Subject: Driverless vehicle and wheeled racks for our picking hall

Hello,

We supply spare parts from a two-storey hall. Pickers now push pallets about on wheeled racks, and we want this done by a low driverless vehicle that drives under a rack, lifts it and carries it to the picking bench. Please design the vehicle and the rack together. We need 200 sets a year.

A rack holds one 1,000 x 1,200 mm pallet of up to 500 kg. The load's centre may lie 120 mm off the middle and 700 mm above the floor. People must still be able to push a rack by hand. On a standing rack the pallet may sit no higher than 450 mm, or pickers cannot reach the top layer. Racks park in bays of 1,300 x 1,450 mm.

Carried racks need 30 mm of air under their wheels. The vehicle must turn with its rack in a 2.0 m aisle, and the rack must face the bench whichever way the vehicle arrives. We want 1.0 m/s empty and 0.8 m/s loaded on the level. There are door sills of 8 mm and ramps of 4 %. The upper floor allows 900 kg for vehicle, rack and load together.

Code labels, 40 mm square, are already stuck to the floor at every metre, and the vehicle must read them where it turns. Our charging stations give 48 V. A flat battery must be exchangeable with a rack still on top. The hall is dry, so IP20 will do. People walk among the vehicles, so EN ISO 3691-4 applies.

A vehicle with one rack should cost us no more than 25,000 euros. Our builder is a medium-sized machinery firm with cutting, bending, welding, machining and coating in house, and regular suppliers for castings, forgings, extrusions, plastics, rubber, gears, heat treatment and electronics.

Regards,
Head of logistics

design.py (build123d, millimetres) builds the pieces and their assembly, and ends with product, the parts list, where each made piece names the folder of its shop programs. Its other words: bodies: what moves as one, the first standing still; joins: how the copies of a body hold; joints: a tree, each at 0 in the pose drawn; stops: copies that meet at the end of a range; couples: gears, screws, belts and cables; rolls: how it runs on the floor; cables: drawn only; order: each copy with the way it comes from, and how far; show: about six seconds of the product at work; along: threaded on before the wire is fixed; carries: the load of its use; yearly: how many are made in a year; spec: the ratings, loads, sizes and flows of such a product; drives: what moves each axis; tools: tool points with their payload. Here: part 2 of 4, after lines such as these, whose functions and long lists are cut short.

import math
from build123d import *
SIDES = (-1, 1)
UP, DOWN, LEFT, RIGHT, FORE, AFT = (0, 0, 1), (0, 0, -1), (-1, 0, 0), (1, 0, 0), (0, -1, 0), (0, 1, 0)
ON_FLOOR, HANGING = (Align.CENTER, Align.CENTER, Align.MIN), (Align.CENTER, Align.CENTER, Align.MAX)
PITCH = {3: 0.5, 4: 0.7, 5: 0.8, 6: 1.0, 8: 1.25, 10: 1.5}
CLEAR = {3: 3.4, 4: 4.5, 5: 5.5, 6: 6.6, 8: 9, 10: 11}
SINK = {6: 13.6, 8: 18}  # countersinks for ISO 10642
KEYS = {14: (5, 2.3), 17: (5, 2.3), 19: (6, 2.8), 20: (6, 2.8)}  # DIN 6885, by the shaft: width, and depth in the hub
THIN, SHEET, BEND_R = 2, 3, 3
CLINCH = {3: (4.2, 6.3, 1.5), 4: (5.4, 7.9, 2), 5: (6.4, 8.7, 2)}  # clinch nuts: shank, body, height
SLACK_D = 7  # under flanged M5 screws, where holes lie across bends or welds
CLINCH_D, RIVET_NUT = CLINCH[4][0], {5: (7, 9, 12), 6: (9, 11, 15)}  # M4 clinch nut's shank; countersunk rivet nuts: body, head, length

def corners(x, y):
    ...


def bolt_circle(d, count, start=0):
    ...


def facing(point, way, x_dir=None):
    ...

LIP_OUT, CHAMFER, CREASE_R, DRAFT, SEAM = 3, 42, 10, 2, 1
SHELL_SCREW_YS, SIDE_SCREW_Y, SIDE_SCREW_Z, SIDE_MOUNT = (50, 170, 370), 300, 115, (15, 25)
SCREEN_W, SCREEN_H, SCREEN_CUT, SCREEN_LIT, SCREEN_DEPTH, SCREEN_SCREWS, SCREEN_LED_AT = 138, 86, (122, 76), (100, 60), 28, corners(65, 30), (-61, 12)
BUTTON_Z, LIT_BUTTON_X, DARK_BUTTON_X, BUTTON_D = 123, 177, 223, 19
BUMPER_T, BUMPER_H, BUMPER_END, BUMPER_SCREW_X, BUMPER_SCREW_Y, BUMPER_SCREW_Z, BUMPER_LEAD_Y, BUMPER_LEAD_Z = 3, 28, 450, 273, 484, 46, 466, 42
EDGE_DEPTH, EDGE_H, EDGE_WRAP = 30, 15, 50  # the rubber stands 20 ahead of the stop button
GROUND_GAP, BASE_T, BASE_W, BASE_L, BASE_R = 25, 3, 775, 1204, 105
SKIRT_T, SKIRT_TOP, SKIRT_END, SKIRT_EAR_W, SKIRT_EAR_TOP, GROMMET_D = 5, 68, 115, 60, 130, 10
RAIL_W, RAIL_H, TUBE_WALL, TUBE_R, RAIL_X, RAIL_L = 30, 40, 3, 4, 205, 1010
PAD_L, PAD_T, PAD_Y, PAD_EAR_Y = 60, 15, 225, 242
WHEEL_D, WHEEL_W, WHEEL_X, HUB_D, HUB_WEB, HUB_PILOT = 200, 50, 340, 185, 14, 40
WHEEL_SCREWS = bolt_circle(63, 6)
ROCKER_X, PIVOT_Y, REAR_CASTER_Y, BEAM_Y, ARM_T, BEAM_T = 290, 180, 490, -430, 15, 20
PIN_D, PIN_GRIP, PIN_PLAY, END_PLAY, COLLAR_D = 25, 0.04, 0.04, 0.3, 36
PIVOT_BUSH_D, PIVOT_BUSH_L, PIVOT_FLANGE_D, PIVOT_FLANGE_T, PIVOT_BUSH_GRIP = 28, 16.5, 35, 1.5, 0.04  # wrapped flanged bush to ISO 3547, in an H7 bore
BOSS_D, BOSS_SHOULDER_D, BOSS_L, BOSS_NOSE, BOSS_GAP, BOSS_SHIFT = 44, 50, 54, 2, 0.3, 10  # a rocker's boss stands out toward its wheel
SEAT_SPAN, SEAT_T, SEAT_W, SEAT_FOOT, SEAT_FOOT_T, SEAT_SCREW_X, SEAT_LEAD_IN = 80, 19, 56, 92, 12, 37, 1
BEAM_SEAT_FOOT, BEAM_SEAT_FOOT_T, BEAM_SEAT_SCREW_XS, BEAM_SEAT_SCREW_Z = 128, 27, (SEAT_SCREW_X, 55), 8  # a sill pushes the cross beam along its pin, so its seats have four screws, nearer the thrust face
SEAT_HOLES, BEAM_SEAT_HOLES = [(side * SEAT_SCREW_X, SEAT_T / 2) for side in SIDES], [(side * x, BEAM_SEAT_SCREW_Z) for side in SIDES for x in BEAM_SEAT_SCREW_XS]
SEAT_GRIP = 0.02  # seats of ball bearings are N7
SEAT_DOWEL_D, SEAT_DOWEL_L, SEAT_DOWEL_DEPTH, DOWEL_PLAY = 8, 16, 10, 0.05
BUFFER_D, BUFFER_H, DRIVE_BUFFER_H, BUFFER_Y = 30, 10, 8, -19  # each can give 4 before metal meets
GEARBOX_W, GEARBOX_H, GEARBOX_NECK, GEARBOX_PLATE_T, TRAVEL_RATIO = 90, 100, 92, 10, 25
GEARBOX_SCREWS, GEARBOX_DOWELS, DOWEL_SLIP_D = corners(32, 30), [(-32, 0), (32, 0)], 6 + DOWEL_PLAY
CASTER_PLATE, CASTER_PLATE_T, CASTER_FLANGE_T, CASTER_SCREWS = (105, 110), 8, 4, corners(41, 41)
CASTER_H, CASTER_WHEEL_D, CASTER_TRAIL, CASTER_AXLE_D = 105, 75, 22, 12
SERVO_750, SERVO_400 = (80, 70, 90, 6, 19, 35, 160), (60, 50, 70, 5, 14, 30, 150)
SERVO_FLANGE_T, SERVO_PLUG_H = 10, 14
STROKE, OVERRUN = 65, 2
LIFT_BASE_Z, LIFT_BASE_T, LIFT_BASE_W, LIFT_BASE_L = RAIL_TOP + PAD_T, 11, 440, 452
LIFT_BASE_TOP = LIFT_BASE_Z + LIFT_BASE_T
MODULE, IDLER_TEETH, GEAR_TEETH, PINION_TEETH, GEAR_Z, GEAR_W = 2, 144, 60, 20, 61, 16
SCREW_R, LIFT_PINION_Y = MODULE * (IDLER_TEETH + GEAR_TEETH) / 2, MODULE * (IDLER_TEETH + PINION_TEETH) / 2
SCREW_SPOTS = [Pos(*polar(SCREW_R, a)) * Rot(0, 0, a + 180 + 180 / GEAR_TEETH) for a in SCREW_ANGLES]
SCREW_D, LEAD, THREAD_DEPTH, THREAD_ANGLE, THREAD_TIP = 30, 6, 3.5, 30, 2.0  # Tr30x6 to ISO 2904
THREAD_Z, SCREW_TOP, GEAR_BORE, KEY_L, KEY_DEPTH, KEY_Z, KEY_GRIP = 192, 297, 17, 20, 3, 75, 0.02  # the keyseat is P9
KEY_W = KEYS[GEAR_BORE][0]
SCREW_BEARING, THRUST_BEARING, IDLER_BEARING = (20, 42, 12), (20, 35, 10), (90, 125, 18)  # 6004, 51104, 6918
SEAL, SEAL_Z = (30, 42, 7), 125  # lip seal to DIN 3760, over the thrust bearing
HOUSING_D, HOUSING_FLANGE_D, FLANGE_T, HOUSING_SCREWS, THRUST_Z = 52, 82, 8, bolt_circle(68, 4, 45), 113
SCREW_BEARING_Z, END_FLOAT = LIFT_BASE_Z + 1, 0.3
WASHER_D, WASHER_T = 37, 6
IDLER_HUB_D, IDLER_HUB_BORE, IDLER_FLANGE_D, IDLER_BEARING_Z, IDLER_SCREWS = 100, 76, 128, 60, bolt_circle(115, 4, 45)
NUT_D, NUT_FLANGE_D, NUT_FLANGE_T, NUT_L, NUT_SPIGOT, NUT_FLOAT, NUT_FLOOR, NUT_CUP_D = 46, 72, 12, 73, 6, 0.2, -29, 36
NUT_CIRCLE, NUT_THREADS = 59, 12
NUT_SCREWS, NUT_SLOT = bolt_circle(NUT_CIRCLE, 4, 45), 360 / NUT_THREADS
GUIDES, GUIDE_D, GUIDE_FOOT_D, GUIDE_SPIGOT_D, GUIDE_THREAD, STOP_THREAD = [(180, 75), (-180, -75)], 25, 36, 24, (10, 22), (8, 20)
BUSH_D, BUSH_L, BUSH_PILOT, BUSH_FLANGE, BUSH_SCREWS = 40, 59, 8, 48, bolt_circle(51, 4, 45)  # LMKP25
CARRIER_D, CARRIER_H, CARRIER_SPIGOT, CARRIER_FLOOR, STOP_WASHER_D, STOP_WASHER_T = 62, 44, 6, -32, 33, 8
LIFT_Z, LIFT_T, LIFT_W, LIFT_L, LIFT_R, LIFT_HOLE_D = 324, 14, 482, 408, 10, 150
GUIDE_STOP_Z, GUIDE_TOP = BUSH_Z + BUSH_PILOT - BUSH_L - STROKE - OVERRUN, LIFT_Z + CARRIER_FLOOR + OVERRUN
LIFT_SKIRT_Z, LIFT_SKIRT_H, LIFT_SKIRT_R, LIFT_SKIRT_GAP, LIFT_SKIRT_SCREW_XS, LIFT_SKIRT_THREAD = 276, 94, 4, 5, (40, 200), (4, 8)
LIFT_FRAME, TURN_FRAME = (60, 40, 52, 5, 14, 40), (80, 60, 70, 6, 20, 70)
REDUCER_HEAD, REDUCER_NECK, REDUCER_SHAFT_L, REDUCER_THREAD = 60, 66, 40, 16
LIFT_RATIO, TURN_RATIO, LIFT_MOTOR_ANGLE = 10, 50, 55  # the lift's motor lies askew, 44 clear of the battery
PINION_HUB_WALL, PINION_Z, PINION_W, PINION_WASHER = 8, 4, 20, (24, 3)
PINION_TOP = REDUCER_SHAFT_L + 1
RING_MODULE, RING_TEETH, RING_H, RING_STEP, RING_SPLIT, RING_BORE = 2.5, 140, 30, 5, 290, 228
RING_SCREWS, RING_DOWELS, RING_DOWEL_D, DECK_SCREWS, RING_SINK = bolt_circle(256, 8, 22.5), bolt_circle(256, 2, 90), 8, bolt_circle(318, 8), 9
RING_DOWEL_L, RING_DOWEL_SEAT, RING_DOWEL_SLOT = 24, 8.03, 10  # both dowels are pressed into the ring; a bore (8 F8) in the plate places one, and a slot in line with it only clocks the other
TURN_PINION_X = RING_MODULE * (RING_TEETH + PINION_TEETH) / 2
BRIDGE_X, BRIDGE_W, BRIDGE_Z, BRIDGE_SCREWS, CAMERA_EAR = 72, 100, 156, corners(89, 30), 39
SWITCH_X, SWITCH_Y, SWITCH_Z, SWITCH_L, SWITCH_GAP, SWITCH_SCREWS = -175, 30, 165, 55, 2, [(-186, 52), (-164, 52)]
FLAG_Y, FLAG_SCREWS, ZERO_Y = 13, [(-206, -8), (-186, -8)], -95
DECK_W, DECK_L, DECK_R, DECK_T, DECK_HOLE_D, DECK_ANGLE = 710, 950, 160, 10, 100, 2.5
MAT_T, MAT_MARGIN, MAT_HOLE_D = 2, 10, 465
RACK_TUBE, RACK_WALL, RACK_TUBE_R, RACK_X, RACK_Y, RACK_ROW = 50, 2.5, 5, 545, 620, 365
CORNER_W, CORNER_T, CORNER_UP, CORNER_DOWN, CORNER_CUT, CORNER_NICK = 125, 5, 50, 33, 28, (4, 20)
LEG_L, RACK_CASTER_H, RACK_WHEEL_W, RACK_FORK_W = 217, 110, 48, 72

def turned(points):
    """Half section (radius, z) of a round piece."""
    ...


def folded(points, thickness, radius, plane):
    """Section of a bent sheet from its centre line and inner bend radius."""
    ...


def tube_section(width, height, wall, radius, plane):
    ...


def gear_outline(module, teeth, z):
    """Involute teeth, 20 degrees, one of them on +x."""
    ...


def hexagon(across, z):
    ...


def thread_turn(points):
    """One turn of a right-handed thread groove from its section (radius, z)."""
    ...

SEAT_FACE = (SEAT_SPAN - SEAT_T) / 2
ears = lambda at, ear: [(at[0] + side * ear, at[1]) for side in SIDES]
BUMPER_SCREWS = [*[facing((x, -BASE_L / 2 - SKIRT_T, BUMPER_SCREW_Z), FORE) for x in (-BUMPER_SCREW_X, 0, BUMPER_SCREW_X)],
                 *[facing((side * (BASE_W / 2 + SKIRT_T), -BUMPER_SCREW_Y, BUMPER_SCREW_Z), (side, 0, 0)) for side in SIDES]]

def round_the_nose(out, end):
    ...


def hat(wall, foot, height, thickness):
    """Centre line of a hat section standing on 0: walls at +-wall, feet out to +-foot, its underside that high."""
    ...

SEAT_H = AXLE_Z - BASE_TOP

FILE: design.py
def bearing_seat(foot, foot_t, screws):
    """The pin's axis is z, the foot lies toward -y. The bush's flange lies on the milled face at z = 0, from which the dowel hole is measured."""
    with BuildPart() as seat:
        with BuildSketch() as outline:
            with Locations((0, -SEAT_H)):
                Rectangle(foot, foot_t, align=(Align.CENTER, Align.MIN))
                Rectangle(SEAT_W, SEAT_H + SEAT_W / 2, align=(Align.CENTER, Align.MIN))
            fillet(outline.vertices().group_by(Axis.Y)[-1], 12)
        extrude(amount=SEAT_T)
        with Locations(facing((0, 0, 0), DOWN)):
            CounterSinkHole(PIVOT_BUSH_D / 2, PIVOT_BUSH_D / 2 + SEAT_LEAD_IN, counter_sink_angle=90)
        with Locations(*[facing((x, -SEAT_H, z), AFT) for x, z in screws]):
            Cylinder(CLEAR[8] / 2, 2 * foot_t, mode=Mode.SUBTRACT)
        with Locations(facing((0, -SEAT_H, SEAT_T / 2), FORE)):
            CounterSinkHole((SEAT_DOWEL_D + DOWEL_PLAY) / 2, SEAT_DOWEL_D / 2 + 0.5, SEAT_DOWEL_DEPTH, 90)
    return seat.part


def make_bearing_seat():
    return bearing_seat(SEAT_FOOT, SEAT_FOOT_T, SEAT_HOLES)


def make_beam_seat():
    return bearing_seat(BEAM_SEAT_FOOT, BEAM_SEAT_FOOT_T, BEAM_SEAT_HOLES)


PIN_R, PIN_FIT_R, PIN_END = (PIN_D - PIN_PLAY) / 2, (PIN_D + PIN_GRIP) / 2, SEAT_FACE + PIVOT_BUSH_L + 1
THRUST_FACE = SEAT_FACE - PIVOT_FLANGE_T - END_PLAY / 2  # the pin's collar bears on one flange, the boss's nose on the other
BOSS_TOP, BOSS_STEP = BOSS_L - THRUST_FACE, ARM_T / 2 - BOSS_SHIFT
PIN_PROFILE = [(PIN_R - 0.8, -PIN_END), (PIN_R, 1.5 - PIN_END), (PIN_R, 1 - THRUST_FACE), (PIN_FIT_R, 1 - THRUST_FACE), (PIN_FIT_R, BOSS_TOP), (COLLAR_D / 2, BOSS_TOP), (COLLAR_D / 2, THRUST_FACE), (PIN_R, THRUST_FACE), (PIN_R, PIN_END - 1.5), (PIN_R - 0.8, PIN_END)]
BOSS_R = (BOSS_D - BOSS_GAP) / 2
BOSS_OUTSIDE = [(COLLAR_D / 2, -THRUST_FACE), (COLLAR_D / 2, BOSS_NOSE - THRUST_FACE), (BOSS_R - 1, BOSS_NOSE - THRUST_FACE), (BOSS_R, BOSS_NOSE + 1 - THRUST_FACE), (BOSS_R, BOSS_STEP), (BOSS_SHOULDER_D / 2, BOSS_STEP),
                (BOSS_SHOULDER_D / 2, BOSS_TOP - 1), (BOSS_SHOULDER_D / 2 - 1, BOSS_TOP)]
BOSS_INSIDE = [(PIN_D / 2, -THRUST_FACE), (PIN_D / 2, BOSS_TOP - 0.8), (PIN_D / 2 + 0.8, BOSS_TOP)]


def solid_of(outside, inside=None):
    """Half section from the outer and inner profiles, each listed with z rising."""
    return turned([*outside, *(inside[::-1] if inside else [(0, outside[-1][1]), (0, outside[0][1])])])


def make_pivot_pin():
    with BuildPart() as pin:
        revolve(solid_of(PIN_PROFILE), Axis.Z)
    return pin.part


def make_pivot_boss():
    """Goes through its arm up to the shoulder and is welded on both sides."""
    with BuildPart() as boss:
        revolve(solid_of(BOSS_OUTSIDE, BOSS_INSIDE), Axis.Z)
    return boss.part


HUB_OUTSIDE = [(HUB_D / 2, 0), (HUB_D / 2, WHEEL_W)]
HUB_INSIDE = [(HUB_PILOT / 2 + 1, 0), (HUB_PILOT / 2, 1), (HUB_PILOT / 2, HUB_WEB), (HUB_D / 2 - 18, HUB_WEB), (HUB_D / 2 - 12, HUB_WEB + 6), (HUB_D / 2 - 9, WHEEL_W)]


def make_wheel_hub():
    with BuildPart() as hub:
        revolve(solid_of(HUB_OUTSIDE, HUB_INSIDE), Axis.Z)
        with Locations(*WHEEL_SCREWS):
            Cylinder(CLEAR[8] / 2, HUB_WEB, align=ON_FLOOR, mode=Mode.SUBTRACT)
    return hub.part


def make_wheel_tread():
    """Polyurethane, moulded onto the hub's knurled and primed rim; its crown gives the draft."""
    with BuildPart() as tread:
        with BuildSketch(Plane.XZ) as section:
            Polygon((HUB_D / 2, 0), (WHEEL_D / 2 - 0.5, 0), (WHEEL_D / 2, WHEEL_W / 2), (WHEEL_D / 2 - 0.5, WHEEL_W), (HUB_D / 2, WHEEL_W), align=None)
            fillet(section.vertices().group_by(Axis.X)[1], 3)
        revolve(axis=Axis.Z)
    return tread.part


# ================================================================ lift

def pattern(places, points):
    return [(p.X, p.Y) for p in ((place * Pos(*point)).position for place in places for point in points)]


SCREW_XY = pattern(SCREW_SPOTS, [(0, 0)])
HOUSING_HOLES, NUT_HOLES, BUSH_HOLES = pattern(SCREW_SPOTS, HOUSING_SCREWS), pattern(SCREW_SPOTS, NUT_SCREWS), pattern([Pos(*g) for g in GUIDES], BUSH_SCREWS)
reducer_screws = lambda frame: bolt_circle(frame[2], 4, 45)
LIFT_REDUCER_HOLES, TURN_REDUCER_HOLES = pattern([Pos(0, LIFT_PINION_Y) * Rot(0, 0, LIFT_MOTOR_ANGLE)], reducer_screws(LIFT_FRAME)), pattern([Pos(TURN_PINION_X, 0)], reducer_screws(TURN_FRAME))
PADS = corners(RAIL_X, PAD_Y)
LIFT_BASE_BORES = {IDLER_HUB_D: [(0, 0)], HOUSING_D: SCREW_XY, LIFT_FRAME[1]: [(0, LIFT_PINION_Y)], GUIDE_SPIGOT_D: GUIDES}
LIFT_BASE_THREADS = {6: [*HOUSING_HOLES, *IDLER_SCREWS], 5: [*BRIDGE_SCREWS, *SWITCH_SCREWS]}
LIFT_BASE_HOLES = {CLEAR[10]: PADS, CLEAR[5]: LIFT_REDUCER_HOLES, 10: [(0, -MODULE * IDLER_TEETH / 2)]}  # the last takes a grease gun's nozzle
LIFT_PLATE_BORES = {NUT_D: SCREW_XY, TURN_FRAME[1]: [(TURN_PINION_X, 0)], BUSH_D: GUIDES}
LIFT_PLATE_THREADS = {8: RING_SCREWS, 5: BUSH_HOLES, 4: FLAG_SCREWS}
LIFT_PLATE_HOLES = {CLEAR[6]: TURN_REDUCER_HOLES}
LIFT_EDGE_THREADS = [facing((sx * x, sy * LIFT_L / 2, LIFT_T / 2), (0, sy, 0)) for sx, sy in corners(1, 1) for x in LIFT_SKIRT_SCREW_XS]


def make_lift_base():
    with BuildPart() as plate:
        with BuildSketch() as outline:
            Rectangle(LIFT_BASE_W, LIFT_BASE_L)
            with Locations(*ears((0, 0), LIFT_BASE_W / 2 - 18)):
                Rectangle(36, 2 * PAD_EAR_Y)
            fillet(outline.vertices(), 6)
            for holes in (LIFT_BASE_BORES, LIFT_BASE_THREADS, LIFT_BASE_HOLES):
                for d, points in holes.items():
                    with Locations(*points):
                        Circle(d / 2, mode=Mode.SUBTRACT)
        extrude(amount=LIFT_BASE_T)
        chamfer([e for e in plate.edges().filter_by(GeomType.CIRCLE).group_by(Axis.Z)[-1] if e.is_closed and round(2 * e.radius) in LIFT_BASE_BORES], 0.5)
    return plate.part


def make_lift_plate():
    with BuildPart() as plate:
        with BuildSketch():
            RectangleRounded(LIFT_W, LIFT_L, LIFT_R)
            for holes in (LIFT_PLATE_BORES, LIFT_PLATE_THREADS, LIFT_PLATE_HOLES, {LIFT_HOLE_D: [(0, 0)], RING_DOWEL_SEAT: RING_DOWELS[:1], 12: [(0, ZERO_Y)]}):
                for d, points in holes.items():
                    with Locations(*points):
                        Circle(d / 2, mode=Mode.SUBTRACT)
            with Locations(RING_DOWELS[1]):
                SlotOverall(RING_DOWEL_SLOT, RING_DOWEL_SEAT, rotation=90, mode=Mode.SUBTRACT)
            with Locations(*SCREW_SPOTS), PolarLocations(0, 4, 45):
                SlotArc(Edge.make_circle(NUT_CIRCLE / 2, start_angle=-NUT_SLOT / 2, end_angle=NUT_SLOT / 2), CLEAR[6], mode=Mode.SUBTRACT)
        extrude(amount=LIFT_T)
        for place in LIFT_EDGE_THREADS:
            revolve(place * tapped_end(*LIFT_SKIRT_THREAD), Axis(place), mode=Mode.SUBTRACT)
        chamfer([e for e in plate.edges().filter_by(GeomType.CIRCLE).group_by(Axis.Z)[0] if e.is_closed and round(2 * e.radius) in LIFT_PLATE_BORES], 0.5)
    return plate.part


def make_lift_skirt():
    """Half of the wall round the lift plate. It slides in the hatch, and reaches up to the deck to shut in the turntable's gears and the screws' tops."""
    x, y = (LIFT_W + THIN) / 2, (LIFT_L + THIN) / 2
    with BuildPart() as skirt:
        extrude(folded([(SEAM, -y), (x, -y), (x, y), (SEAM, y)], THIN, LIFT_SKIRT_R, Plane.XY.offset(LIFT_SKIRT_Z - LIFT_Z)), LIFT_SKIRT_H, dir=UP)
        with Locations(*[place for place in LIFT_EDGE_THREADS if place.position.X > 0]):
            Cylinder(CLEAR[5] / 2, 10, mode=Mode.SUBTRACT)
    return skirt.part


SPIGOT_PLAY = 0.02  # on the radius; comes off the spigot
HOUSING_TOP, SCREW_COLLAR_Z, GEAR_TOP = SEAL_Z + SEAL[2], THRUST_Z + THRUST_BEARING[2], SCREW_BEARING_Z - END_FLOAT
HOUSING_OUTSIDE = [(HOUSING_D / 2 - 0.8, SCREW_BEARING_Z), (HOUSING_D / 2 - SPIGOT_PLAY, SCREW_BEARING_Z + 0.8), (HOUSING_D / 2 - SPIGOT_PLAY, LIFT_BASE_TOP), (HOUSING_FLANGE_D / 2, LIFT_BASE_TOP),
                   (HOUSING_FLANGE_D / 2, LIFT_BASE_TOP + FLANGE_T), (HOUSING_D / 2, LIFT_BASE_TOP + FLANGE_T), (HOUSING_D / 2, HOUSING_TOP - 1), (HOUSING_D / 2 - 1, HOUSING_TOP)]
HOUSING_SEAT_R = (SCREW_BEARING[1] - SEAT_GRIP) / 2
HOUSING_INSIDE = [(HOUSING_SEAT_R + 0.5, SCREW_BEARING_Z), (HOUSING_SEAT_R, SCREW_BEARING_Z + 0.5), (HOUSING_SEAT_R, SCREW_BEARING_Z + SCREW_BEARING[2]), (18, SCREW_BEARING_Z + SCREW_BEARING[2]),
                  (18, SCREW_BEARING_Z + SCREW_BEARING[2] + 2), (11, SCREW_BEARING_Z + SCREW_BEARING[2] + 2), (11, THRUST_Z), (THRUST_BEARING[1] / 2 + 0.1, THRUST_Z), (THRUST_BEARING[1] / 2 + 0.1, THRUST_Z + 5),
                  (THRUST_BEARING[1] / 2 + 1, THRUST_Z + 6), (THRUST_BEARING[1] / 2 + 1, SEAL_Z), (SEAL[1] / 2, SEAL_Z), (SEAL[1] / 2, HOUSING_TOP - 0.5), (SEAL[1] / 2 + 0.5, HOUSING_TOP)]


def make_screw_housing():
    with BuildPart() as housing:
        revolve(solid_of(HOUSING_OUTSIDE, HOUSING_INSIDE), Axis.Z)
        with Locations((0, 0, LIFT_BASE_TOP)), Locations(*HOUSING_SCREWS):
            Cylinder(CLEAR[6] / 2, FLANGE_T, align=ON_FLOOR, mode=Mode.SUBTRACT)
    return housing.part


THREAD_ROOT_R, RELIEF_L, END_THREAD, CENTRE_HOLE = SCREW_D / 2 - THREAD_DEPTH, 12, 17, (6, 3)
SCREW_FOOT, JOURNAL_R = GEAR_Z + 1, SCREW_BEARING[0] / 2 + 0.005
SCREW_PROFILE = [(GEAR_BORE / 2 - 0.8, SCREW_FOOT), (GEAR_BORE / 2 - 0.01, SCREW_FOOT + 0.8), (GEAR_BORE / 2 - 0.01, GEAR_TOP), (JOURNAL_R - 0.3, GEAR_TOP), (JOURNAL_R, GEAR_TOP + 0.8), (JOURNAL_R, SCREW_COLLAR_Z),
                 (SCREW_D / 2 - 0.6, SCREW_COLLAR_Z), (SCREW_D / 2, SCREW_COLLAR_Z + 1.5), (SCREW_D / 2, THREAD_Z - RELIEF_L), (THREAD_ROOT_R - 0.3, THREAD_Z - RELIEF_L), (THREAD_ROOT_R - 0.3, THREAD_Z), (SCREW_D / 2, THREAD_Z), (SCREW_D / 2, SCREW_TOP - 4), (SCREW_D / 2 - 4, SCREW_TOP)]
FLANK = math.tan(math.radians(THREAD_ANGLE / 2))


def groove_section(root_r, mouth_r, z):
    mouth = THREAD_TIP / 2 + abs(mouth_r - root_r) * FLANK
    return [(root_r, z - THREAD_TIP / 2), (mouth_r, z - mouth), (mouth_r, z + mouth), (root_r, z + THREAD_TIP / 2)]


def tapped_end(size, depth):
    """Half section of a blind tapped hole from z = 0 down."""
    core = (size - PITCH[size]) / 2
    return turned([(0, 0), (size / 2, 0), (size / 2, -depth), (core, -depth), (core, -depth - 3 * PITCH[size]), (0, -depth - 3 * PITCH[size] - 0.6 * core)])


def make_lift_screw():
    with BuildPart() as screw:
        revolve(solid_of(SCREW_PROFILE), Axis.Z)
        turn = thread_turn(groove_section(THREAD_ROOT_R, SCREW_D / 2 + 0.5, THREAD_Z - LEAD - 2))
        for k in range(math.ceil((SCREW_TOP - THREAD_Z) / LEAD) + 2):
            add(turn.moved(Pos(0, 0, k * LEAD)), mode=Mode.SUBTRACT, clean=False)
        with BuildSketch(Plane.YZ.offset(GEAR_BORE / 2 - KEY_DEPTH)), Locations((0, KEY_Z)):
            SlotOverall(KEY_L, KEY_W - KEY_GRIP, rotation=90)
        extrude(amount=KEY_W, mode=Mode.SUBTRACT)
        revolve(facing((0, 0, SCREW_FOOT), DOWN) * tapped_end(6, END_THREAD), Axis.Z, mode=Mode.SUBTRACT)
        revolve(turned([(0, SCREW_TOP), (CENTRE_HOLE[0] / 2, SCREW_TOP), (0, SCREW_TOP - CENTRE_HOLE[1])]), Axis.Z, mode=Mode.SUBTRACT)
    return screw.part


NUT_BORE_R, NUT_ROOT_R, NUT_MOUTH = SCREW_D / 2 - LEAD / 2, SCREW_D / 2 + 0.5, 4  # both mouths are countersunk past the root, so that the thread ends in no feather
NUT_OUTSIDE = [(NUT_D / 2 - 1, -NUT_L), (NUT_D / 2, 1 - NUT_L), (NUT_D / 2, -NUT_FLANGE_T), (NUT_FLANGE_D / 2, -NUT_FLANGE_T), (NUT_FLANGE_D / 2, 0), (NUT_D / 2 - NUT_FLOAT, 0), (NUT_D / 2 - NUT_FLOAT, NUT_SPIGOT - 0.8), (NUT_D / 2 - 1, NUT_SPIGOT)]
NUT_INSIDE = [(NUT_BORE_R + NUT_MOUTH, -NUT_L), (NUT_BORE_R, NUT_MOUTH - NUT_L), (NUT_BORE_R, NUT_FLOOR - NUT_MOUTH), (NUT_BORE_R + NUT_MOUTH, NUT_FLOOR), (NUT_CUP_D / 2, NUT_FLOOR), (NUT_CUP_D / 2, NUT_SPIGOT)]
NUT_PHASE = (THREAD_Z - 2 + LEAD / 2 - LIFT_Z) % LEAD


def make_lift_nut():
    """The cup in its top is filled with grease, and the screw dips into it at every stroke."""
    with BuildPart() as nut:
        revolve(solid_of(NUT_OUTSIDE, NUT_INSIDE), Axis.Z)
        turn = thread_turn(groove_section(NUT_ROOT_R, NUT_BORE_R - 0.5, NUT_PHASE))
        for k in range(math.floor(-NUT_L / LEAD) - 2, math.ceil(NUT_FLOOR / LEAD)):
            add(turn.moved(Pos(0, 0, k * LEAD)), mode=Mode.SUBTRACT, clean=False)
        with PolarLocations(NUT_CIRCLE / 2, NUT_THREADS, 45):
            Cylinder(6 / 2, NUT_FLANGE_T, align=HANGING, mode=Mode.SUBTRACT)
    return nut.part


def make_end_washer():
    with BuildPart() as washer:
        Cylinder(WASHER_D / 2, WASHER_T, align=ON_FLOOR)
        with Locations((0, 0, WASHER_T)):
            CounterSinkHole(CLEAR[6] / 2, SINK[6] / 2, counter_sink_angle=90)
    return washer.part


def make_stop_washer():
    """The lift's upper stop. Nothing turns here, so that the screws cannot wedge on it."""
    with BuildPart() as washer:
        Cylinder(STOP_WASHER_D / 2, STOP_WASHER_T, align=ON_FLOOR)
        with Locations((0, 0, STOP_WASHER_T)):
            CounterSinkHole(CLEAR[STOP_THREAD[0]] / 2, SINK[STOP_THREAD[0]] / 2, counter_sink_angle=90)
    return washer.part


def make_post_washer():
    with BuildPart() as washer:
        Cylinder(WASHER_D / 2, WASHER_T, align=ON_FLOOR)
        Hole(CLEAR[GUIDE_THREAD[0]] / 2)
    return washer.part


def make_pinion_washer():
    with BuildPart() as washer:
        with BuildSketch():
            Circle(PINION_WASHER[0] / 2)
            Circle(CLEAR[5] / 2, mode=Mode.SUBTRACT)
        extrude(amount=PINION_WASHER[1])
    return washer.part


def tip_radius(module, teeth):
    return module * (teeth / 2 + 1)


def plain_bore(d, bottom, top):
    return [(d / 2 + 0.5, bottom), (d / 2, bottom + 0.5), (d / 2, top - 0.5), (d / 2 + 0.5, top)]


def gear(module, teeth, z, width, outside, inside, keyed=None):
    """A turned blank with teeth from z up, and a keyway in a bore of that diameter."""
    with BuildPart() as wheel:
        revolve(solid_of([(min(r, module * (teeth / 2 - 2)), height) for r, height in outside]), Axis.Z)
        extrude(gear_outline(module, teeth, z), width, dir=UP)
        revolve(solid_of(inside), Axis.Z, mode=Mode.SUBTRACT)
        if keyed:
            Box(keyed / 2 + KEYS[keyed][1], KEYS[keyed][0] + 0.04, 400, align=(Align.MIN, Align.CENTER, Align.CENTER), mode=Mode.SUBTRACT)
    return wheel.part


GEAR_OUTSIDE = [(tip_radius(MODULE, GEAR_TEETH), GEAR_Z), (tip_radius(MODULE, GEAR_TEETH), GEAR_Z + GEAR_W), (17, GEAR_Z + GEAR_W), (17, GEAR_TOP - 3.5), (13.5, GEAR_TOP)]
GEAR_INSIDE = plain_bore(GEAR_BORE, GEAR_Z, GEAR_TOP)
IDLER_WINDOWS, IDLER_WINDOW_D = bolt_circle(206, 8), 48
IDLER_BOSS_R, IDLER_BOTTOM, IDLER_SEAT_TOP = 73, IDLER_BEARING_Z - 8, IDLER_BEARING_Z + IDLER_BEARING[2]
BORE_CLIP, SHAFT_CLIP, CLIP_PLAY = (127.6, 2), (87.4, 2), 0.15  # grooves for flat-wire retaining clips
IDLER_OUTSIDE = [(IDLER_BOSS_R, IDLER_BOTTOM), (IDLER_BOSS_R, GEAR_Z), (tip_radius(MODULE, IDLER_TEETH), GEAR_Z), (tip_radius(MODULE, IDLER_TEETH), GEAR_Z + GEAR_W), (IDLER_BOSS_R, GEAR_Z + GEAR_W), (IDLER_BOSS_R, IDLER_SEAT_TOP + 4)]
IDLER_BORE_R = (IDLER_BEARING[1] - SEAT_GRIP) / 2
IDLER_INSIDE = [(IDLER_BORE_R + 1, IDLER_BOTTOM), (IDLER_BORE_R, IDLER_BOTTOM + 1), (IDLER_BORE_R, IDLER_SEAT_TOP), (58, IDLER_SEAT_TOP), (58, IDLER_SEAT_TOP + 4)]


def pinion_outside(module, bore):
    hub, tip = bore / 2 + PINION_HUB_WALL, tip_radius(module, PINION_TEETH)
    return [(hub - 1, PINION_Z), (hub, PINION_Z + 1), (hub, PINION_TOP - PINION_W), (tip, PINION_TOP - PINION_W), (tip, PINION_TOP)]


def pinion(module, bore):
    return gear(module, PINION_TEETH, PINION_TOP - PINION_W, PINION_W, pinion_outside(module, bore), plain_bore(bore, PINION_Z, PINION_TOP), bore)


def make_screw_gear():
    return gear(MODULE, GEAR_TEETH, GEAR_Z, GEAR_W, GEAR_OUTSIDE, GEAR_INSIDE, GEAR_BORE)


def make_lift_pinion():
    return pinion(MODULE, LIFT_FRAME[4])


def make_turn_pinion():
    return pinion(RING_MODULE, TURN_FRAME[4])


def make_idler_gear():
    with BuildPart() as idler:
        add(gear(MODULE, IDLER_TEETH, GEAR_Z, GEAR_W, IDLER_OUTSIDE, IDLER_INSIDE))
        with Locations((0, 0, IDLER_BEARING_Z)):
            Cylinder(BORE_CLIP[0] / 2, BORE_CLIP[1] + CLIP_PLAY, align=HANGING, mode=Mode.SUBTRACT)
        with Locations((0, 0, GEAR_Z)), Locations(*IDLER_WINDOWS):
            Cylinder(IDLER_WINDOW_D / 2, GEAR_W, align=ON_FLOOR, mode=Mode.SUBTRACT)
    return idler.part


IDLER_SEAT_R = IDLER_BEARING[0] / 2 + 0.007

IDLER_HUB_OUTSIDE = [(IDLER_SEAT_R - 1, IDLER_BOTTOM), (IDLER_SEAT_R, IDLER_BOTTOM + 1), (IDLER_SEAT_R, IDLER_SEAT_TOP), (IDLER_HUB_D / 2 - 0.6, IDLER_SEAT_TOP), (IDLER_HUB_D / 2 - SPIGOT_PLAY, IDLER_SEAT_TOP + 1.5),
                     (IDLER_HUB_D / 2 - SPIGOT_PLAY, LIFT_BASE_TOP), (IDLER_FLANGE_D / 2, LIFT_BASE_TOP), (IDLER_FLANGE_D / 2, LIFT_BASE_TOP + FLANGE_T)]
IDLER_HUB_INSIDE = plain_bore(IDLER_HUB_BORE, IDLER_BOTTOM, LIFT_BASE_TOP + FLANGE_T)


def make_idler_hub():
    top, bottom = IDLER_BEARING_Z, IDLER_BEARING_Z - SHAFT_CLIP[1] - CLIP_PLAY
    with BuildPart() as hub:
        revolve(solid_of(IDLER_HUB_OUTSIDE, IDLER_HUB_INSIDE), Axis.Z)
        revolve(turned([(SHAFT_CLIP[0] / 2, bottom), (IDLER_HUB_D, bottom), (IDLER_HUB_D, top), (SHAFT_CLIP[0] / 2, top)]), Axis.Z, mode=Mode.SUBTRACT)
        with Locations((0, 0, LIFT_BASE_TOP)), Locations(*IDLER_SCREWS):
            Cylinder(CLEAR[6] / 2, FLANGE_T, align=ON_FLOOR, mode=Mode.SUBTRACT)
    return hub.part


GUIDE_FOOT, GUIDE_R = LIFT_BASE_Z + 1, GUIDE_D / 2 - 0.005
GUIDE_PROFILE = [(GUIDE_SPIGOT_D / 2 - 0.8, GUIDE_FOOT), (GUIDE_SPIGOT_D / 2 - 0.01, GUIDE_FOOT + 0.8), (GUIDE_SPIGOT_D / 2 - 0.01, LIFT_BASE_TOP), (GUIDE_FOOT_D / 2, LIFT_BASE_TOP), (GUIDE_FOOT_D / 2, GUIDE_STOP_Z),
                 (GUIDE_R, GUIDE_STOP_Z), (GUIDE_R, GUIDE_TOP - 2), (GUIDE_R - 1, GUIDE_TOP)]


def make_guide_post():
    with BuildPart() as post:
        revolve(solid_of(GUIDE_PROFILE), Axis.Z)
        revolve(facing((0, 0, GUIDE_FOOT), DOWN) * tapped_end(*GUIDE_THREAD), Axis.Z, mode=Mode.SUBTRACT)
        revolve(Pos(0, 0, GUIDE_TOP) * tapped_end(*STOP_THREAD), Axis.Z, mode=Mode.SUBTRACT)
    return post.part


CARRIER_SEAT_R, CARRIER_WELL_R, CARRIER_LIP_Z = BUSH_D / 2 + 0.01, STOP_WASHER_D / 2 + 1, BUSH_PILOT + 0.5 - CARRIER_H
CARRIER_OUTSIDE = [(CARRIER_D / 2 - 0.5, -CARRIER_H), (CARRIER_D / 2, 0.5 - CARRIER_H), (CARRIER_D / 2, 0), (BUSH_D / 2 - SPIGOT_PLAY, 0), (BUSH_D / 2 - SPIGOT_PLAY, CARRIER_SPIGOT - 0.8), (BUSH_D / 2 - 0.8, CARRIER_SPIGOT)]
CARRIER_INSIDE = [(CARRIER_SEAT_R + 0.5, -CARRIER_H), (CARRIER_SEAT_R, 0.5 - CARRIER_H), (CARRIER_SEAT_R, CARRIER_LIP_Z), (GUIDE_D / 2 + 1, CARRIER_LIP_Z), (GUIDE_D / 2 + 1, CARRIER_FLOOR), (CARRIER_WELL_R, CARRIER_FLOOR), (CARRIER_WELL_R, CARRIER_SPIGOT)]


def make_bushing_carrier():
    """Centres the bushing's pilot under a bore of the lift plate; the floor of its well meets the stop washer."""
    with BuildPart() as carrier:
        revolve(solid_of(CARRIER_OUTSIDE, CARRIER_INSIDE), Axis.Z)
        with Locations(*BUSH_SCREWS):
            Cylinder(CLEAR[5] / 2, CARRIER_H, align=HANGING, mode=Mode.SUBTRACT)
    return carrier.part


CAMERA_SCREWS = bolt_circle(2 * CAMERA_EAR, 4)


def make_camera_bridge():
    with BuildPart() as bridge:
        extrude(folded(hat(BRIDGE_X, BRIDGE_SCREWS[-1][0] + 12, BRIDGE_Z - LIFT_BASE_TOP, SHEET), SHEET, BEND_R, Plane.XZ), BRIDGE_W / 2, both=True)
        with Locations(*BRIDGE_SCREWS):
            Cylinder(SLACK_D / 2, 10, mode=Mode.SUBTRACT)
        with Locations((0, 0, BRIDGE_Z - LIFT_BASE_TOP)), Locations(*CAMERA_SCREWS):
            Cylinder(CLINCH_D / 2, 10, mode=Mode.SUBTRACT)
    return bridge.part


SWITCH_SEATS = [facing((SWITCH_X, SWITCH_Y + SHEET, z), AFT) for z in (SWITCH_Z, SWITCH_Z + STROKE)]


def make_switch_bracket():
    t = SHEET / 2
    with BuildPart() as bracket:
        extrude(folded([(SWITCH_SCREWS[0][1] + 12, LIFT_BASE_TOP + t), (SWITCH_Y + t, LIFT_BASE_TOP + t), (SWITCH_Y + t, SWITCH_Z + STROKE + 18)], SHEET, BEND_R, Plane.YZ.offset(SWITCH_X)), 21, both=True)
        with Locations((0, 0, LIFT_BASE_TOP)), Locations(*SWITCH_SCREWS):
            Cylinder(CLEAR[5] / 2, 10, mode=Mode.SUBTRACT)
        with Locations(*SWITCH_SEATS):
            Cylinder(12 / 2, 10, mode=Mode.SUBTRACT)  # M12 x 1
    return bracket.part


def make_switch_flag():
    """Hangs from the lift plate; only its tab passes in front of the two switches."""
    t, tab = SHEET / 2, SWITCH_Z + STROKE - LIFT_Z
    with BuildPart() as flag:
        extrude(folded([(FLAG_SCREWS[0][1] - 10, -t), (FLAG_Y - t, -t), (FLAG_Y - t, tab - 7)], SHEET, BEND_R, Plane.YZ.offset(SWITCH_X + 10)), 52, dir=LEFT)
        with Locations((SWITCH_X, FLAG_Y, tab + 7)):
            Box(46, 10, 78, align=ON_FLOOR, mode=Mode.SUBTRACT)
        with Locations(*FLAG_SCREWS):
            Cylinder(CLEAR[4] / 2, 10, mode=Mode.SUBTRACT)
    return flag.part


# ================================================================ deck and rack

def make_deck():
    with BuildPart() as deck:
        with BuildSketch():
            RectangleRounded(DECK_W, DECK_L, DECK_R)
            Circle(DECK_HOLE_D / 2, mode=Mode.SUBTRACT)
            with Locations((0, ZERO_Y)):
                Circle(6 / 2, mode=Mode.SUBTRACT)
        extrude(amount=DECK_T)
        with Locations((0, 0, DECK_T)), Locations(*DECK_SCREWS):
            CounterSinkHole(CLEAR[8] / 2, SINK[8] / 2, counter_sink_angle=90)
    return deck.part


def make_deck_mat():
    with BuildPart() as mat:
        with BuildSketch():
            RectangleRounded(DECK_W - 2 * MAT_MARGIN, DECK_L - 2 * MAT_MARGIN, DECK_R - MAT_MARGIN)
            Circle(MAT_HOLE_D / 2, mode=Mode.SUBTRACT)
        extrude(amount=MAT_T)
    return mat.part


SIDE_RAIL_L, END_BEAM_L, CENTRE_RAIL_L, CROSS_MEMBER_L = 2 * RACK_Y + RACK_TUBE, 2 * RACK_X - RACK_TUBE, 2 * RACK_Y - RACK_TUBE, RACK_X - RACK_TUBE


def rack_tube(length):
    with BuildPart() as tube:
        extrude(tube_section(RACK_TUBE, RACK_TUBE, RACK_WALL, RACK_TUBE_R, Plane.YZ), length / 2, both=True)
    return tube.part


def make_rack_side_rail():
    return rack_tube(SIDE_RAIL_L)


def make_rack_end_beam():
    return rack_tube(END_BEAM_L)


def make_rack_centre_rail():
    return rack_tube(CENTRE_RAIL_L)


def make_rack_cross_member():
    return rack_tube(CROSS_MEMBER_L)


def make_rack_leg():
    return rack_tube(LEG_L)


def make_corner_plate():
    """Gusset and load stop in one; x runs inward from the rack's corner, y up from the tubes' underside."""
    top = RACK_TUBE + CORNER_UP
    with BuildPart() as plate:
        with BuildSketch() as outline:
            Polygon((0, top), (0, CORNER_NICK[1] - CORNER_DOWN), (CORNER_NICK[0], -CORNER_DOWN), (CORNER_W - CORNER_CUT, -CORNER_DOWN), (CORNER_W, 0), (CORNER_W, top), align=None)
            fillet(outline.vertices().group_by(Axis.Y)[-1], 3)
        extrude(amount=CORNER_T / 2, both=True)
    return plate.part


# ================================================================ bought: fasteners and bearings

def shank(d, length, top=0):
    lead = min(0.12 * d, 0.6)
    return [(0, top), (d / 2, top), (d / 2, lead - length), (d / 2 - lead, -length), (0, -length)]


def make_cap_screw(d, length):
    """ISO 4762."""
    head, key = {3: (5.5, 2.5), 4: (7, 3), 5: (8.5, 4), 6: (10, 5), 8: (13, 6), 10: (16, 8)}[d]
    with BuildPart() as screw:
        revolve(turned([(0, d), (head / 2 - 0.1 * d, d), (head / 2, 0.9 * d), (head / 2, 0), *shank(d, length)[1:]]), Axis.Z)
        extrude(hexagon(key, d), -0.55 * d, mode=Mode.SUBTRACT)
    return screw.part


def make_button_screw(d, length):
    """ISO 7380."""
    head, height, key = {3: 5.7, 4: 7.6, 5: 9.5, 6: 10.5}[d], 0.55 * d, {3: 2, 4: 2.5, 5: 3, 6: 4}[d]
    with BuildPart() as screw:
        with BuildSketch(Plane.XZ):
            with BuildLine():
                Polyline((head / 2, 0.15 * height), (head / 2, 0), *shank(d, length)[1:], (0, height), (0.4 * d, height))
                RadiusArc((0.4 * d, height), (head / 2, 0.15 * height), d)
            make_face()
        revolve(axis=Axis.Z)
        extrude(hexagon(key, height), -0.6 * height, mode=Mode.SUBTRACT)
    return screw.part


def make_flange_screw(length, d=5):
    """ISO 7380-2."""
    with BuildPart() as screw:
        add(make_button_screw(d, length))
        Cylinder({5: 11.8, 6: 13.6}[d] / 2, 0.2 * d, align=ON_FLOOR)
    return screw.part


def make_rivet_nut(size):
    """Flush with the wall at z = 0. The fold that setting throws up behind the wall is left off"""
    body, head, length = RIVET_NUT[size]
    with BuildPart() as nut:
        revolve(turned([(body / 2 - 0.6, 0), (head / 2, 0), (body / 2, (body - head) / 2), (body / 2, -length), (size / 2, -length), (size / 2, size + 1 - length), (body / 2 - 0.6, size + 1 - length)]), Axis.Z)
    return nut.part


def make_clinch_nut(size):
    neck, body, height = CLINCH[size]
    with BuildPart() as nut:
        revolve(turned([(size / 2, -0.9), (neck / 2, -0.9), (neck / 2, 0), (body / 2, 0), (body / 2, height), (size / 2, height)]), Axis.Z)
    return nut.part


def make_sunk_screw(d, length):
    """ISO 10642."""
    with BuildPart() as screw:
        revolve(turned([(0, 0), (1.12 * d, 0), *shank(d, length, -0.62 * d)[1:]]), Axis.Z)
        extrude(hexagon({6: 4, 8: 5}[d], 0), -0.44 * d, mode=Mode.SUBTRACT)
    return screw.part


def make_dowel(d, length):
    with BuildPart() as pin:
        Cylinder(d / 2, length, align=ON_FLOOR)
        chamfer(pin.edges().filter_by(GeomType.CIRCLE), 0.6)
    return pin.part


def make_nut(d, across, height):
    with BuildPart() as nut:
        extrude(hexagon(across, 0), height)
        revolve(turned([(d / 2, 0), (across / 2, 0), (0.6 * across, 0.06 * across), (0.6 * across, height - 0.06 * across), (across / 2, height), (d / 2, height)]), Axis.Z, mode=Mode.INTERSECT)
    return nut.part


def make_ring(bore, outside, height):
    with BuildPart() as ring:
        Cylinder(outside / 2, height, align=ON_FLOOR)
        Hole(bore / 2)
    return ring.part


def make_circlip(bore, outside, height):
    with BuildPart() as clip:
        add(make_ring(bore, outside, height))
        Box(outside, 12, height, align=(Align.MIN, Align.CENTER, Align.MIN), mode=Mode.SUBTRACT)
    return clip.part


def make_key():
    with BuildPart() as key:
        with BuildSketch(Plane.YZ):
            SlotOverall(KEY_L, KEY_W, rotation=90)
        extrude(amount=KEY_W)
    return key.part


def make_inner_ring(bore, outside, width):
    return make_ring(bore, bore + 0.32 * (outside - bore), width)


def make_outer_ring(bore, outside, width):
    """With the balls and seals."""
    land, shoulder = (bore + 0.32 * (outside - bore)) / 2 + 0.05, (bore + 0.7 * (outside - bore)) / 2
    with BuildPart() as ring:
        revolve(turned([(land, 0.3), (shoulder, 0.3), (shoulder, 0), (outside / 2, 0), (outside / 2, width), (shoulder, width), (shoulder, width - 0.3), (land, width - 0.3)]), Axis.Z)
    return ring.part


def make_pivot_bush():
    """The back of its flange is at z = 0."""
    r, end = (PIVOT_BUSH_D + PIVOT_BUSH_GRIP) / 2, PIVOT_BUSH_L - PIVOT_FLANGE_T
    with BuildPart() as bush:
        revolve(solid_of([(PIVOT_FLANGE_D / 2, -PIVOT_FLANGE_T), (PIVOT_FLANGE_D / 2, 0), (r, 0), (r, end - 0.6), (r - 0.3, end)], [(PIN_D / 2 + 1, -PIVOT_FLANGE_T), (PIN_D / 2, 1 - PIVOT_FLANGE_T), (PIN_D / 2, end)]), Axis.Z)
    return bush.part


def make_thrust_seat():
    """Housing washer of a 51104, with balls and cage."""
    with BuildPart() as seat:
        revolve(turned([(10.5, 0), (THRUST_BEARING[1] / 2, 0), (THRUST_BEARING[1] / 2, 3), (16.5, 3), (16.5, 7), (10.5, 7)]), Axis.Z)
    return seat.part


def make_bushing():
    with BuildPart() as bush:
        with Locations((0, 0, BUSH_PILOT)):
            Cylinder(BUSH_D / 2, BUSH_L, align=HANGING)
        with BuildSketch():
            RectangleRounded(BUSH_FLANGE, BUSH_FLANGE, 6)
            with Locations(*BUSH_SCREWS):
                Circle(CLEAR[5] / 2, mode=Mode.SUBTRACT)
        extrude(amount=-FLANGE_T)
        Hole(GUIDE_D / 2 + 0.01)
    return bush.part


def make_seal():
    bore, outside, width = SEAL
    with BuildPart() as seal:
        revolve(turned([(bore / 2, 2), (bore / 2 + 1.5, 0.5), (bore / 2 + 2, width - 2), (outside / 2 - 1.5, width - 2), (outside / 2 - 1.5, 0), (outside / 2, 0), (outside / 2, width), (bore / 2 + 0.5, width)]), Axis.Z)
    return seal.part


def make_buffer(height, stud):
    with BuildPart() as buffer:
        revolve(turned([(0, height), (BUFFER_D / 2 - 0.5, height), (BUFFER_D / 2, height - 0.5), (BUFFER_D / 2, 0), *shank(6, stud)[1:]]), Axis.Z)
    return buffer.part


def make_shell_mount():
    d, height = SIDE_MOUNT
    with BuildPart() as mount:
        revolve(turned([(0, height - 7), (2.5, height - 7), (2.5, height), (d / 2, height), (d / 2, 0), *shank(5, 8)[1:]]), Axis.Z)
    return mount.part


def make_grommet():
    with BuildPart() as grommet:
        revolve(turned([(2.5, 0), (GROMMET_D / 2, 0), (GROMMET_D / 2, SKIRT_T), (6.5, SKIRT_T), (6.5, SKIRT_T + 1.5), (2.5, SKIRT_T + 1.5)]), Axis.Z)
    return grommet.part


def race(r, grow):
    z = (RING_STEP + RING_H) / 2
    return [(r, z - 5 - grow), (r + 5 + grow, z), (r, z + 5 + grow)]


def make_slewing_inner_ring():
    with BuildPart() as ring:
        revolve(turned([(RING_BORE / 2, 0), (RING_SPLIT / 2, 0), *race(RING_SPLIT / 2, 0), (RING_SPLIT / 2, RING_H), (RING_BORE / 2, RING_H)]), Axis.Z)
        with Locations((0, 0, RING_H)), Locations(*RING_SCREWS):
            CounterBoreHole(CLEAR[8] / 2, 15 / 2, RING_SINK)
        with Locations(*RING_DOWELS):
            Hole(RING_DOWEL_D / 2)
    return ring.part


def make_slewing_outer_ring():
    r = RING_SPLIT / 2 + 0.05
    with BuildPart() as ring:
        extrude(gear_outline(RING_MODULE, RING_TEETH, RING_STEP), RING_H, dir=UP)
        revolve(turned([(0, 0), (r, 0), *race(r, 0), (r, RING_STEP + RING_H), (0, RING_STEP + RING_H)]), Axis.Z, mode=Mode.SUBTRACT)
        with Locations((0, 0, RING_STEP + RING_H)), Locations(*DECK_SCREWS):
            Hole(8 / 2, 20)
    return ring.part


# ================================================================ bought: motors and reducers

def servo_plugs(frame):
    """Power and brake plug, then encoder plug: the middle of the face that each cable leaves, toward the motor's tail."""
    side, length = frame[0], frame[6]
    return [(x, side / 2 + SERVO_PLUG_H / 2, z) for x, z in ((-9, 60 - length), (9, 8 - length))]


def make_servo(frame):
    """Case with stator, brake and encoder; the shaft points along +z."""
    side, pilot, circle, screw, shaft, _, length = frame
    with BuildPart() as motor:
        with BuildSketch():
            RectangleRounded(side, side, 3)
            with Locations(*bolt_circle(circle, 4, 45)):
                Circle(CLEAR[screw] / 2, mode=Mode.SUBTRACT)
        extrude(amount=-SERVO_FLANGE_T)
        for top, bottom, less in ((SERVO_FLANGE_T, length - 62, 0), (length - 62, length - 60, 2), (length - 60, length - 26, 0), (length - 26, length, 3)):
            with BuildSketch(Plane.XY.offset(-top)):
                Rectangle(side - less, side - less)
                with Locations(*corners(side / 2, side / 2)):
                    RectangleRounded(side - circle * 0.7 + 12 + less, side - circle * 0.7 + 12 + less, 5, mode=Mode.SUBTRACT)
            extrude(amount=top - bottom)
        Cylinder(pilot / 2 - 0.02, 3, align=ON_FLOOR)
        for x, y, z in servo_plugs(frame):
            with Locations((x, y - 1, z)):
                Box(16, SERVO_PLUG_H + 2, 18, align=ON_FLOOR)
        revolve(turned([(0, 3), (shaft / 2 + 0.05, 3), (shaft / 2 + 0.05, -15), (side / 4 + 0.05, -15), (side / 4 + 0.05, 65 - length), (0, 65 - length)]), Axis.Z, mode=Mode.SUBTRACT)
    return motor.part


def make_servo_rotor(frame):
    side, _, _, _, shaft, shaft_l, length = frame
    with BuildPart() as rotor:
        revolve(turned([(0, shaft_l), (shaft / 2 - 0.5, shaft_l), (shaft / 2, shaft_l - 0.5), (shaft / 2, -15.05), (side / 4, -15.05), (side / 4, 65.05 - length), (0, 65.05 - length)]), Axis.Z)
        with Locations((0, 0, 8)):
            Box(shaft / 2 + 2, KEYS[shaft][0], shaft_l - 10, align=(Align.MIN, Align.CENTER, Align.MIN))
    return rotor.part


def input_outline(frame, reach, play):
    """The reducer's input sleeve and pinion shaft, from the motor's face along +z."""
    shaft, shaft_l = frame[4:6]
    return turned([(0, 4 - play), (shaft / 2 + 5 + play, 4 - play), (shaft / 2 + 5 + play, shaft_l + 4 + play), (6 + play, shaft_l + 4 + play), (6 + play, reach + play), (0, reach + play)])


def make_reducer_input(frame, reach):
    shaft, shaft_l = frame[4:6]
    with BuildPart() as sleeve:
        revolve(input_outline(frame, reach, 0), Axis.Z)
        Cylinder(shaft / 2, shaft_l + 1, align=ON_FLOOR, mode=Mode.SUBTRACT)
        Box(shaft / 2 + 2.2, KEYS[shaft][0] + 0.04, shaft_l, align=(Align.MIN, Align.CENTER, Align.MIN), mode=Mode.SUBTRACT)
    return sleeve.part


def motor_adapter(frame, length):
    side = frame[0]
    with BuildPart() as adapter:
        with BuildSketch():
            RectangleRounded(side, side, 3)
        extrude(amount=16)
        Cylinder(side / 2 - 3, length, align=ON_FLOOR)
    return adapter.part


def motor_pocket(frame, reach):
    _, pilot, circle, screw, shaft, _, _ = frame
    with BuildPart() as pocket:
        revolve(input_outline(frame, reach, 0.05), Axis.Z)
        Cylinder(pilot / 2, 3.5, align=ON_FLOOR)
        Cylinder(shaft / 2 + 3, 5, align=ON_FLOOR)
        with Locations(*bolt_circle(circle, 4, 45)):
            Cylinder(screw / 2, 14, align=ON_FLOOR)
    return pocket.part


OUTPUT_FACE = WHEEL_X - ROCKER_X
GEARBOX_INPUT, GEARBOX_REACH = facing((0, -GEARBOX_NECK, 0), AFT, LEFT), GEARBOX_NECK - 21


def gearbox_output_outline(play):
    return turned([(0, -35 - play), (25 + play, -35 - play), (25 + play, -20 + play), (20 + play, -20 + play), (20 + play, 28 - play), (40 + play, 28 - play), (40 + play, OUTPUT_FACE), (0, OUTPUT_FACE)])


def make_gearbox():
    """The wheel's axis is x. Tapped above and below, so that it serves both sides."""
    with BuildPart() as housing:
        Box(GEARBOX_W, GEARBOX_W, GEARBOX_H)
        chamfer(housing.edges().filter_by(Axis.X), 3)
        add(motor_adapter(SERVO_750, GEARBOX_NECK - GEARBOX_W / 2).moved(GEARBOX_INPUT))
        add(motor_pocket(SERVO_750, GEARBOX_REACH).moved(GEARBOX_INPUT), mode=Mode.SUBTRACT)
        revolve(Rot(0, 90, 0) * gearbox_output_outline(0.05), Axis.X, mode=Mode.SUBTRACT)
        with Locations(Pos(0, 0, GEARBOX_H / 2), Rot(0, 180, 0) * Pos(0, 0, GEARBOX_H / 2)):
            with Locations(*GEARBOX_SCREWS):
                Cylinder(10 / 2, 18, align=HANGING, mode=Mode.SUBTRACT)
            with Locations(*GEARBOX_DOWELS):
                Cylinder(6 / 2, 8, align=HANGING, mode=Mode.SUBTRACT)
    return housing.part


def make_gearbox_output():
    with BuildPart() as flange:
        revolve(gearbox_output_outline(0), Axis.Z)
        with Locations((0, 0, OUTPUT_FACE)):
            Cylinder(HUB_PILOT / 2 - 0.02, 8, align=ON_FLOOR)
            with Locations(*WHEEL_SCREWS):
                Cylinder(8 / 2, 16, align=HANGING, mode=Mode.SUBTRACT)
        chamfer(flange.edges().sort_by(Axis.Z)[-1], 0.8)
    return flange.part


REDUCER_REACH = REDUCER_NECK - 9.5


def reducer_input(frame):
    return facing((0, REDUCER_NECK, -frame[5] - REDUCER_HEAD / 2), FORE, RIGHT)


def reducer_output_outline(frame, play):
    body, _, _, _, shaft, stage = frame
    shoulder, carrier, end = shaft / 2 + 1.5 + play, 0.3 * body + play, -stage - REDUCER_HEAD / 2 - 15 - play
    return turned([(0, PINION_Z), (shoulder, PINION_Z), (shoulder, -15 + play), (carrier, -15 + play), (carrier, -30 - play), (8.5 + play, -30 - play), (8.5 + play, end), (0, end)])


def make_reducer(frame):
    """The output points along +z, the motor sits toward +y."""
    body, pilot, _, screw, _, stage = frame
    with BuildPart() as housing:
        Cylinder(body / 2, stage, align=HANGING)
        Cylinder(pilot / 2 - 0.02, 3, align=ON_FLOOR)
        with Locations((0, 0, -stage)):
            Box(REDUCER_HEAD, REDUCER_HEAD, REDUCER_HEAD, align=HANGING)
        add(motor_adapter(SERVO_400, REDUCER_NECK - REDUCER_HEAD / 2).moved(reducer_input(frame)))
        add(motor_pocket(SERVO_400, REDUCER_REACH).moved(reducer_input(frame)), mode=Mode.SUBTRACT)
        revolve(reducer_output_outline(frame, 0.05), Axis.Z, mode=Mode.SUBTRACT)
        with Locations(*reducer_screws(frame)):
            Cylinder(screw / 2, REDUCER_THREAD, align=HANGING, mode=Mode.SUBTRACT)
    return housing.part


def make_reducer_output(frame):
    screw, d = frame[3:5]
    with BuildPart() as shaft:
        revolve(reducer_output_outline(frame, 0), Axis.Z)
        Cylinder(d / 2 - 0.01, REDUCER_SHAFT_L, align=ON_FLOOR)
        chamfer(shaft.edges().sort_by(Axis.Z)[-1], 0.5)
        with BuildSketch(Plane.YZ), Locations((0, REDUCER_SHAFT_L - 17)):
            SlotOverall(28, KEYS[d][0], rotation=90)
        extrude(amount=d / 2 + KEYS[d][1] - 0.3)
        with Locations((0, 0, REDUCER_SHAFT_L)):
            Cylinder(screw / 2, REDUCER_THREAD, align=HANGING, mode=Mode.SUBTRACT)
    return shaft.part


# ================================================================ bought: casters, hanging from z = 0

def caster_flange():
    with BuildSketch() as flange:
        RectangleRounded(CASTER_PLATE[0] - 2, CASTER_PLATE[1] - 2, 8)
        with Locations(*CASTER_SCREWS):
            Circle(CLEAR[8] / 2, mode=Mode.SUBTRACT)
    return flange.sketch


def kingpin(play):
    return turned([(0, -12), (10 + play, -12), (10 + play, -17 + play), (16 + play, -17 + play), (16 + play, -21 - play), (0, -21 - play)])


def make_swivel_plate():
    with BuildPart() as plate:
        extrude(caster_flange(), -CASTER_FLANGE_T)
        Cylinder(34, 13, align=HANGING)
        revolve(kingpin(0), Axis.Z)
    return plate.part


def fork_cheek(top, height, trail, x):
    with BuildSketch(Plane.YZ.offset(x)) as cheek:
        axle = CASTER_WHEEL_D / 2 - height
        Polygon((-30, top), (-30, top - 12), (trail - 14, axle - 14), (trail + 14, axle - 14), (max(trail + 14, 30), top - 12), (30, top), align=None)
        fillet(cheek.vertices().group_by(Axis.Y)[0], 12)
        with Locations((trail, axle)):
            Circle(CASTER_AXLE_D / 2, mode=Mode.SUBTRACT)
    return cheek.sketch


def make_swivel_fork(height, width):
    with BuildPart() as fork:
        with BuildSketch(Plane.XY.offset(-13.05)):
            Circle(35)
            Rectangle(width, 60)
        extrude(amount=-11)
        for side in SIDES:
            extrude(fork_cheek(-13.05, height, CASTER_TRAIL, side * width / 2), CASTER_FLANGE_T, dir=(-side, 0, 0))
        revolve(kingpin(0.05), Axis.Z, mode=Mode.SUBTRACT)
    return fork.part


def make_rigid_fork():
    with BuildPart() as fork:
        extrude(caster_flange(), -CASTER_FLANGE_T)
        for side in SIDES:
            extrude(fork_cheek(-CASTER_FLANGE_T, RACK_CASTER_H, 0, side * RACK_FORK_W / 2), CASTER_FLANGE_T, dir=(-side, 0, 0))
    return fork.part


def make_caster_axle(width):
    """Along z: a low head below, the lock nut above."""
    with BuildPart() as axle:
        with Locations((0, 0, -width / 2)):
            Cylinder(CASTER_AXLE_D / 2, width + 11, align=ON_FLOOR)
        for side, height in zip(SIDES, (4, 8)):
            extrude(hexagon(18, side * width / 2), height, dir=(0, 0, side))
    return axle.part


def make_caster_wheel(width, fork_w, gap=0):
    r, hub = CASTER_WHEEL_D / 2, fork_w / 2 - CASTER_FLANGE_T - 0.1
    with BuildPart() as wheel:
        with BuildSketch(Plane.XZ) as section:
            half = [(CASTER_AXLE_D / 2 + 0.05, hub), (11, hub), (11, width / 2 - 4), (r - 11, width / 2 - 4), (r - 9, width / 2), (r, width / 2), *([(r, gap / 2), (11, gap / 2)] if gap else [])]
            Polygon(*half, *[(x, -z) for x, z in half[::-1]], align=None)
            fillet(section.vertices().group_by(Axis.X)[-1], 4)
        revolve(axis=Axis.Z)
    return wheel.part


# ================================================================ bought: electrics; panel parts have the panel's face at z = 0

def make_bumper_rail():
    """The screws go through its web, above the rubber; the lead runs in it to the grommet."""
    with BuildPart() as rail:
        extrude(folded(round_the_nose(SKIRT_T + BUMPER_T / 2, BUMPER_END), BUMPER_T, BASE_R + SKIRT_T, Plane.XY.offset(GROUND_GAP)), BUMPER_H, dir=UP)
        with Locations(*BUMPER_SCREWS):
            Cylinder(CLEAR[5] / 2, 3 * BUMPER_T, mode=Mode.SUBTRACT)
    return rail.part


def make_bumper():
    """The rubber profile, whole from end to end. Its switching chamber and its foot in the rail are left off"""
    x, y = BASE_W / 2 - BASE_R, BASE_R - BASE_L / 2
    with BuildPart() as edge:
        with BuildSketch(Plane((x, y, GROUND_GAP), FORE, LEFT)) as section:
            with Locations((BASE_R + SKIRT_T + BUMPER_T, 0)):
                Rectangle(EDGE_DEPTH, EDGE_H, align=(Align.MIN, Align.MIN))
            fillet(section.vertices().group_by(Axis.X)[-1], 6)
        extrude(amount=x)
        revolve(section.sketch, Axis((x, y, 0), UP), EDGE_WRAP)
        mirror(about=Plane.YZ)
    return edge.part


BEZEL_T = 7


def make_screen():
    with BuildPart() as screen:
        with BuildSketch():
            RectangleRounded(SCREEN_W, SCREEN_H, 5)
        extrude(amount=BEZEL_T)
        chamfer(screen.edges().group_by(Axis.Z)[-1], 1.5)
        with BuildSketch():
            RectangleRounded(SCREEN_CUT[0] - 1, SCREEN_CUT[1] - 1, 3)
        extrude(amount=-SCREEN_DEPTH)
        with Locations((0, 0, BEZEL_T)):
            Box(*SCREEN_LIT, 2, align=HANGING, mode=Mode.SUBTRACT)
            with Locations(SCREEN_LED_AT):
                Cylinder(4 / 2, 0.8, align=ON_FLOOR)
        with Locations(*SCREEN_SCREWS):
            Cylinder(3 / 2, 5, align=ON_FLOOR, mode=Mode.SUBTRACT)
    return screen.part


def make_screen_glass():
    with BuildPart() as glass:
        with Locations((0, 0, BEZEL_T - 2)):
            Box(*SCREEN_LIT, 1.2, align=ON_FLOOR)
    return glass.part


BUTTON_DEPTH, STOP_DEPTH, LAMP_DEPTH, FUSE_DEPTH = 34, 48, 14, 42
BREAKER_STUD_Y, BREAKER_STUD_L = 24, 14


def make_button():
    with BuildPart() as button:
        revolve(turned([(0, 2.5), (6, 2.5), (6, 1.5), (8, 1.5), (8, 2.5), (10, 2.5), (11.5, 1), (11.5, 0), (BUTTON_D / 2, 0), (BUTTON_D / 2, -18), (8, -18), (8, -BUTTON_DEPTH), (0, -BUTTON_DEPTH)]), Axis.Z)
    return button.part


def make_key_switch():
    """Its key is drawn out."""
    with BuildPart() as switch:
        add(make_button())
        with Locations((0, 0, 2.5)):
            Box(2, 8, 14, align=HANGING, mode=Mode.SUBTRACT)
    return switch.part
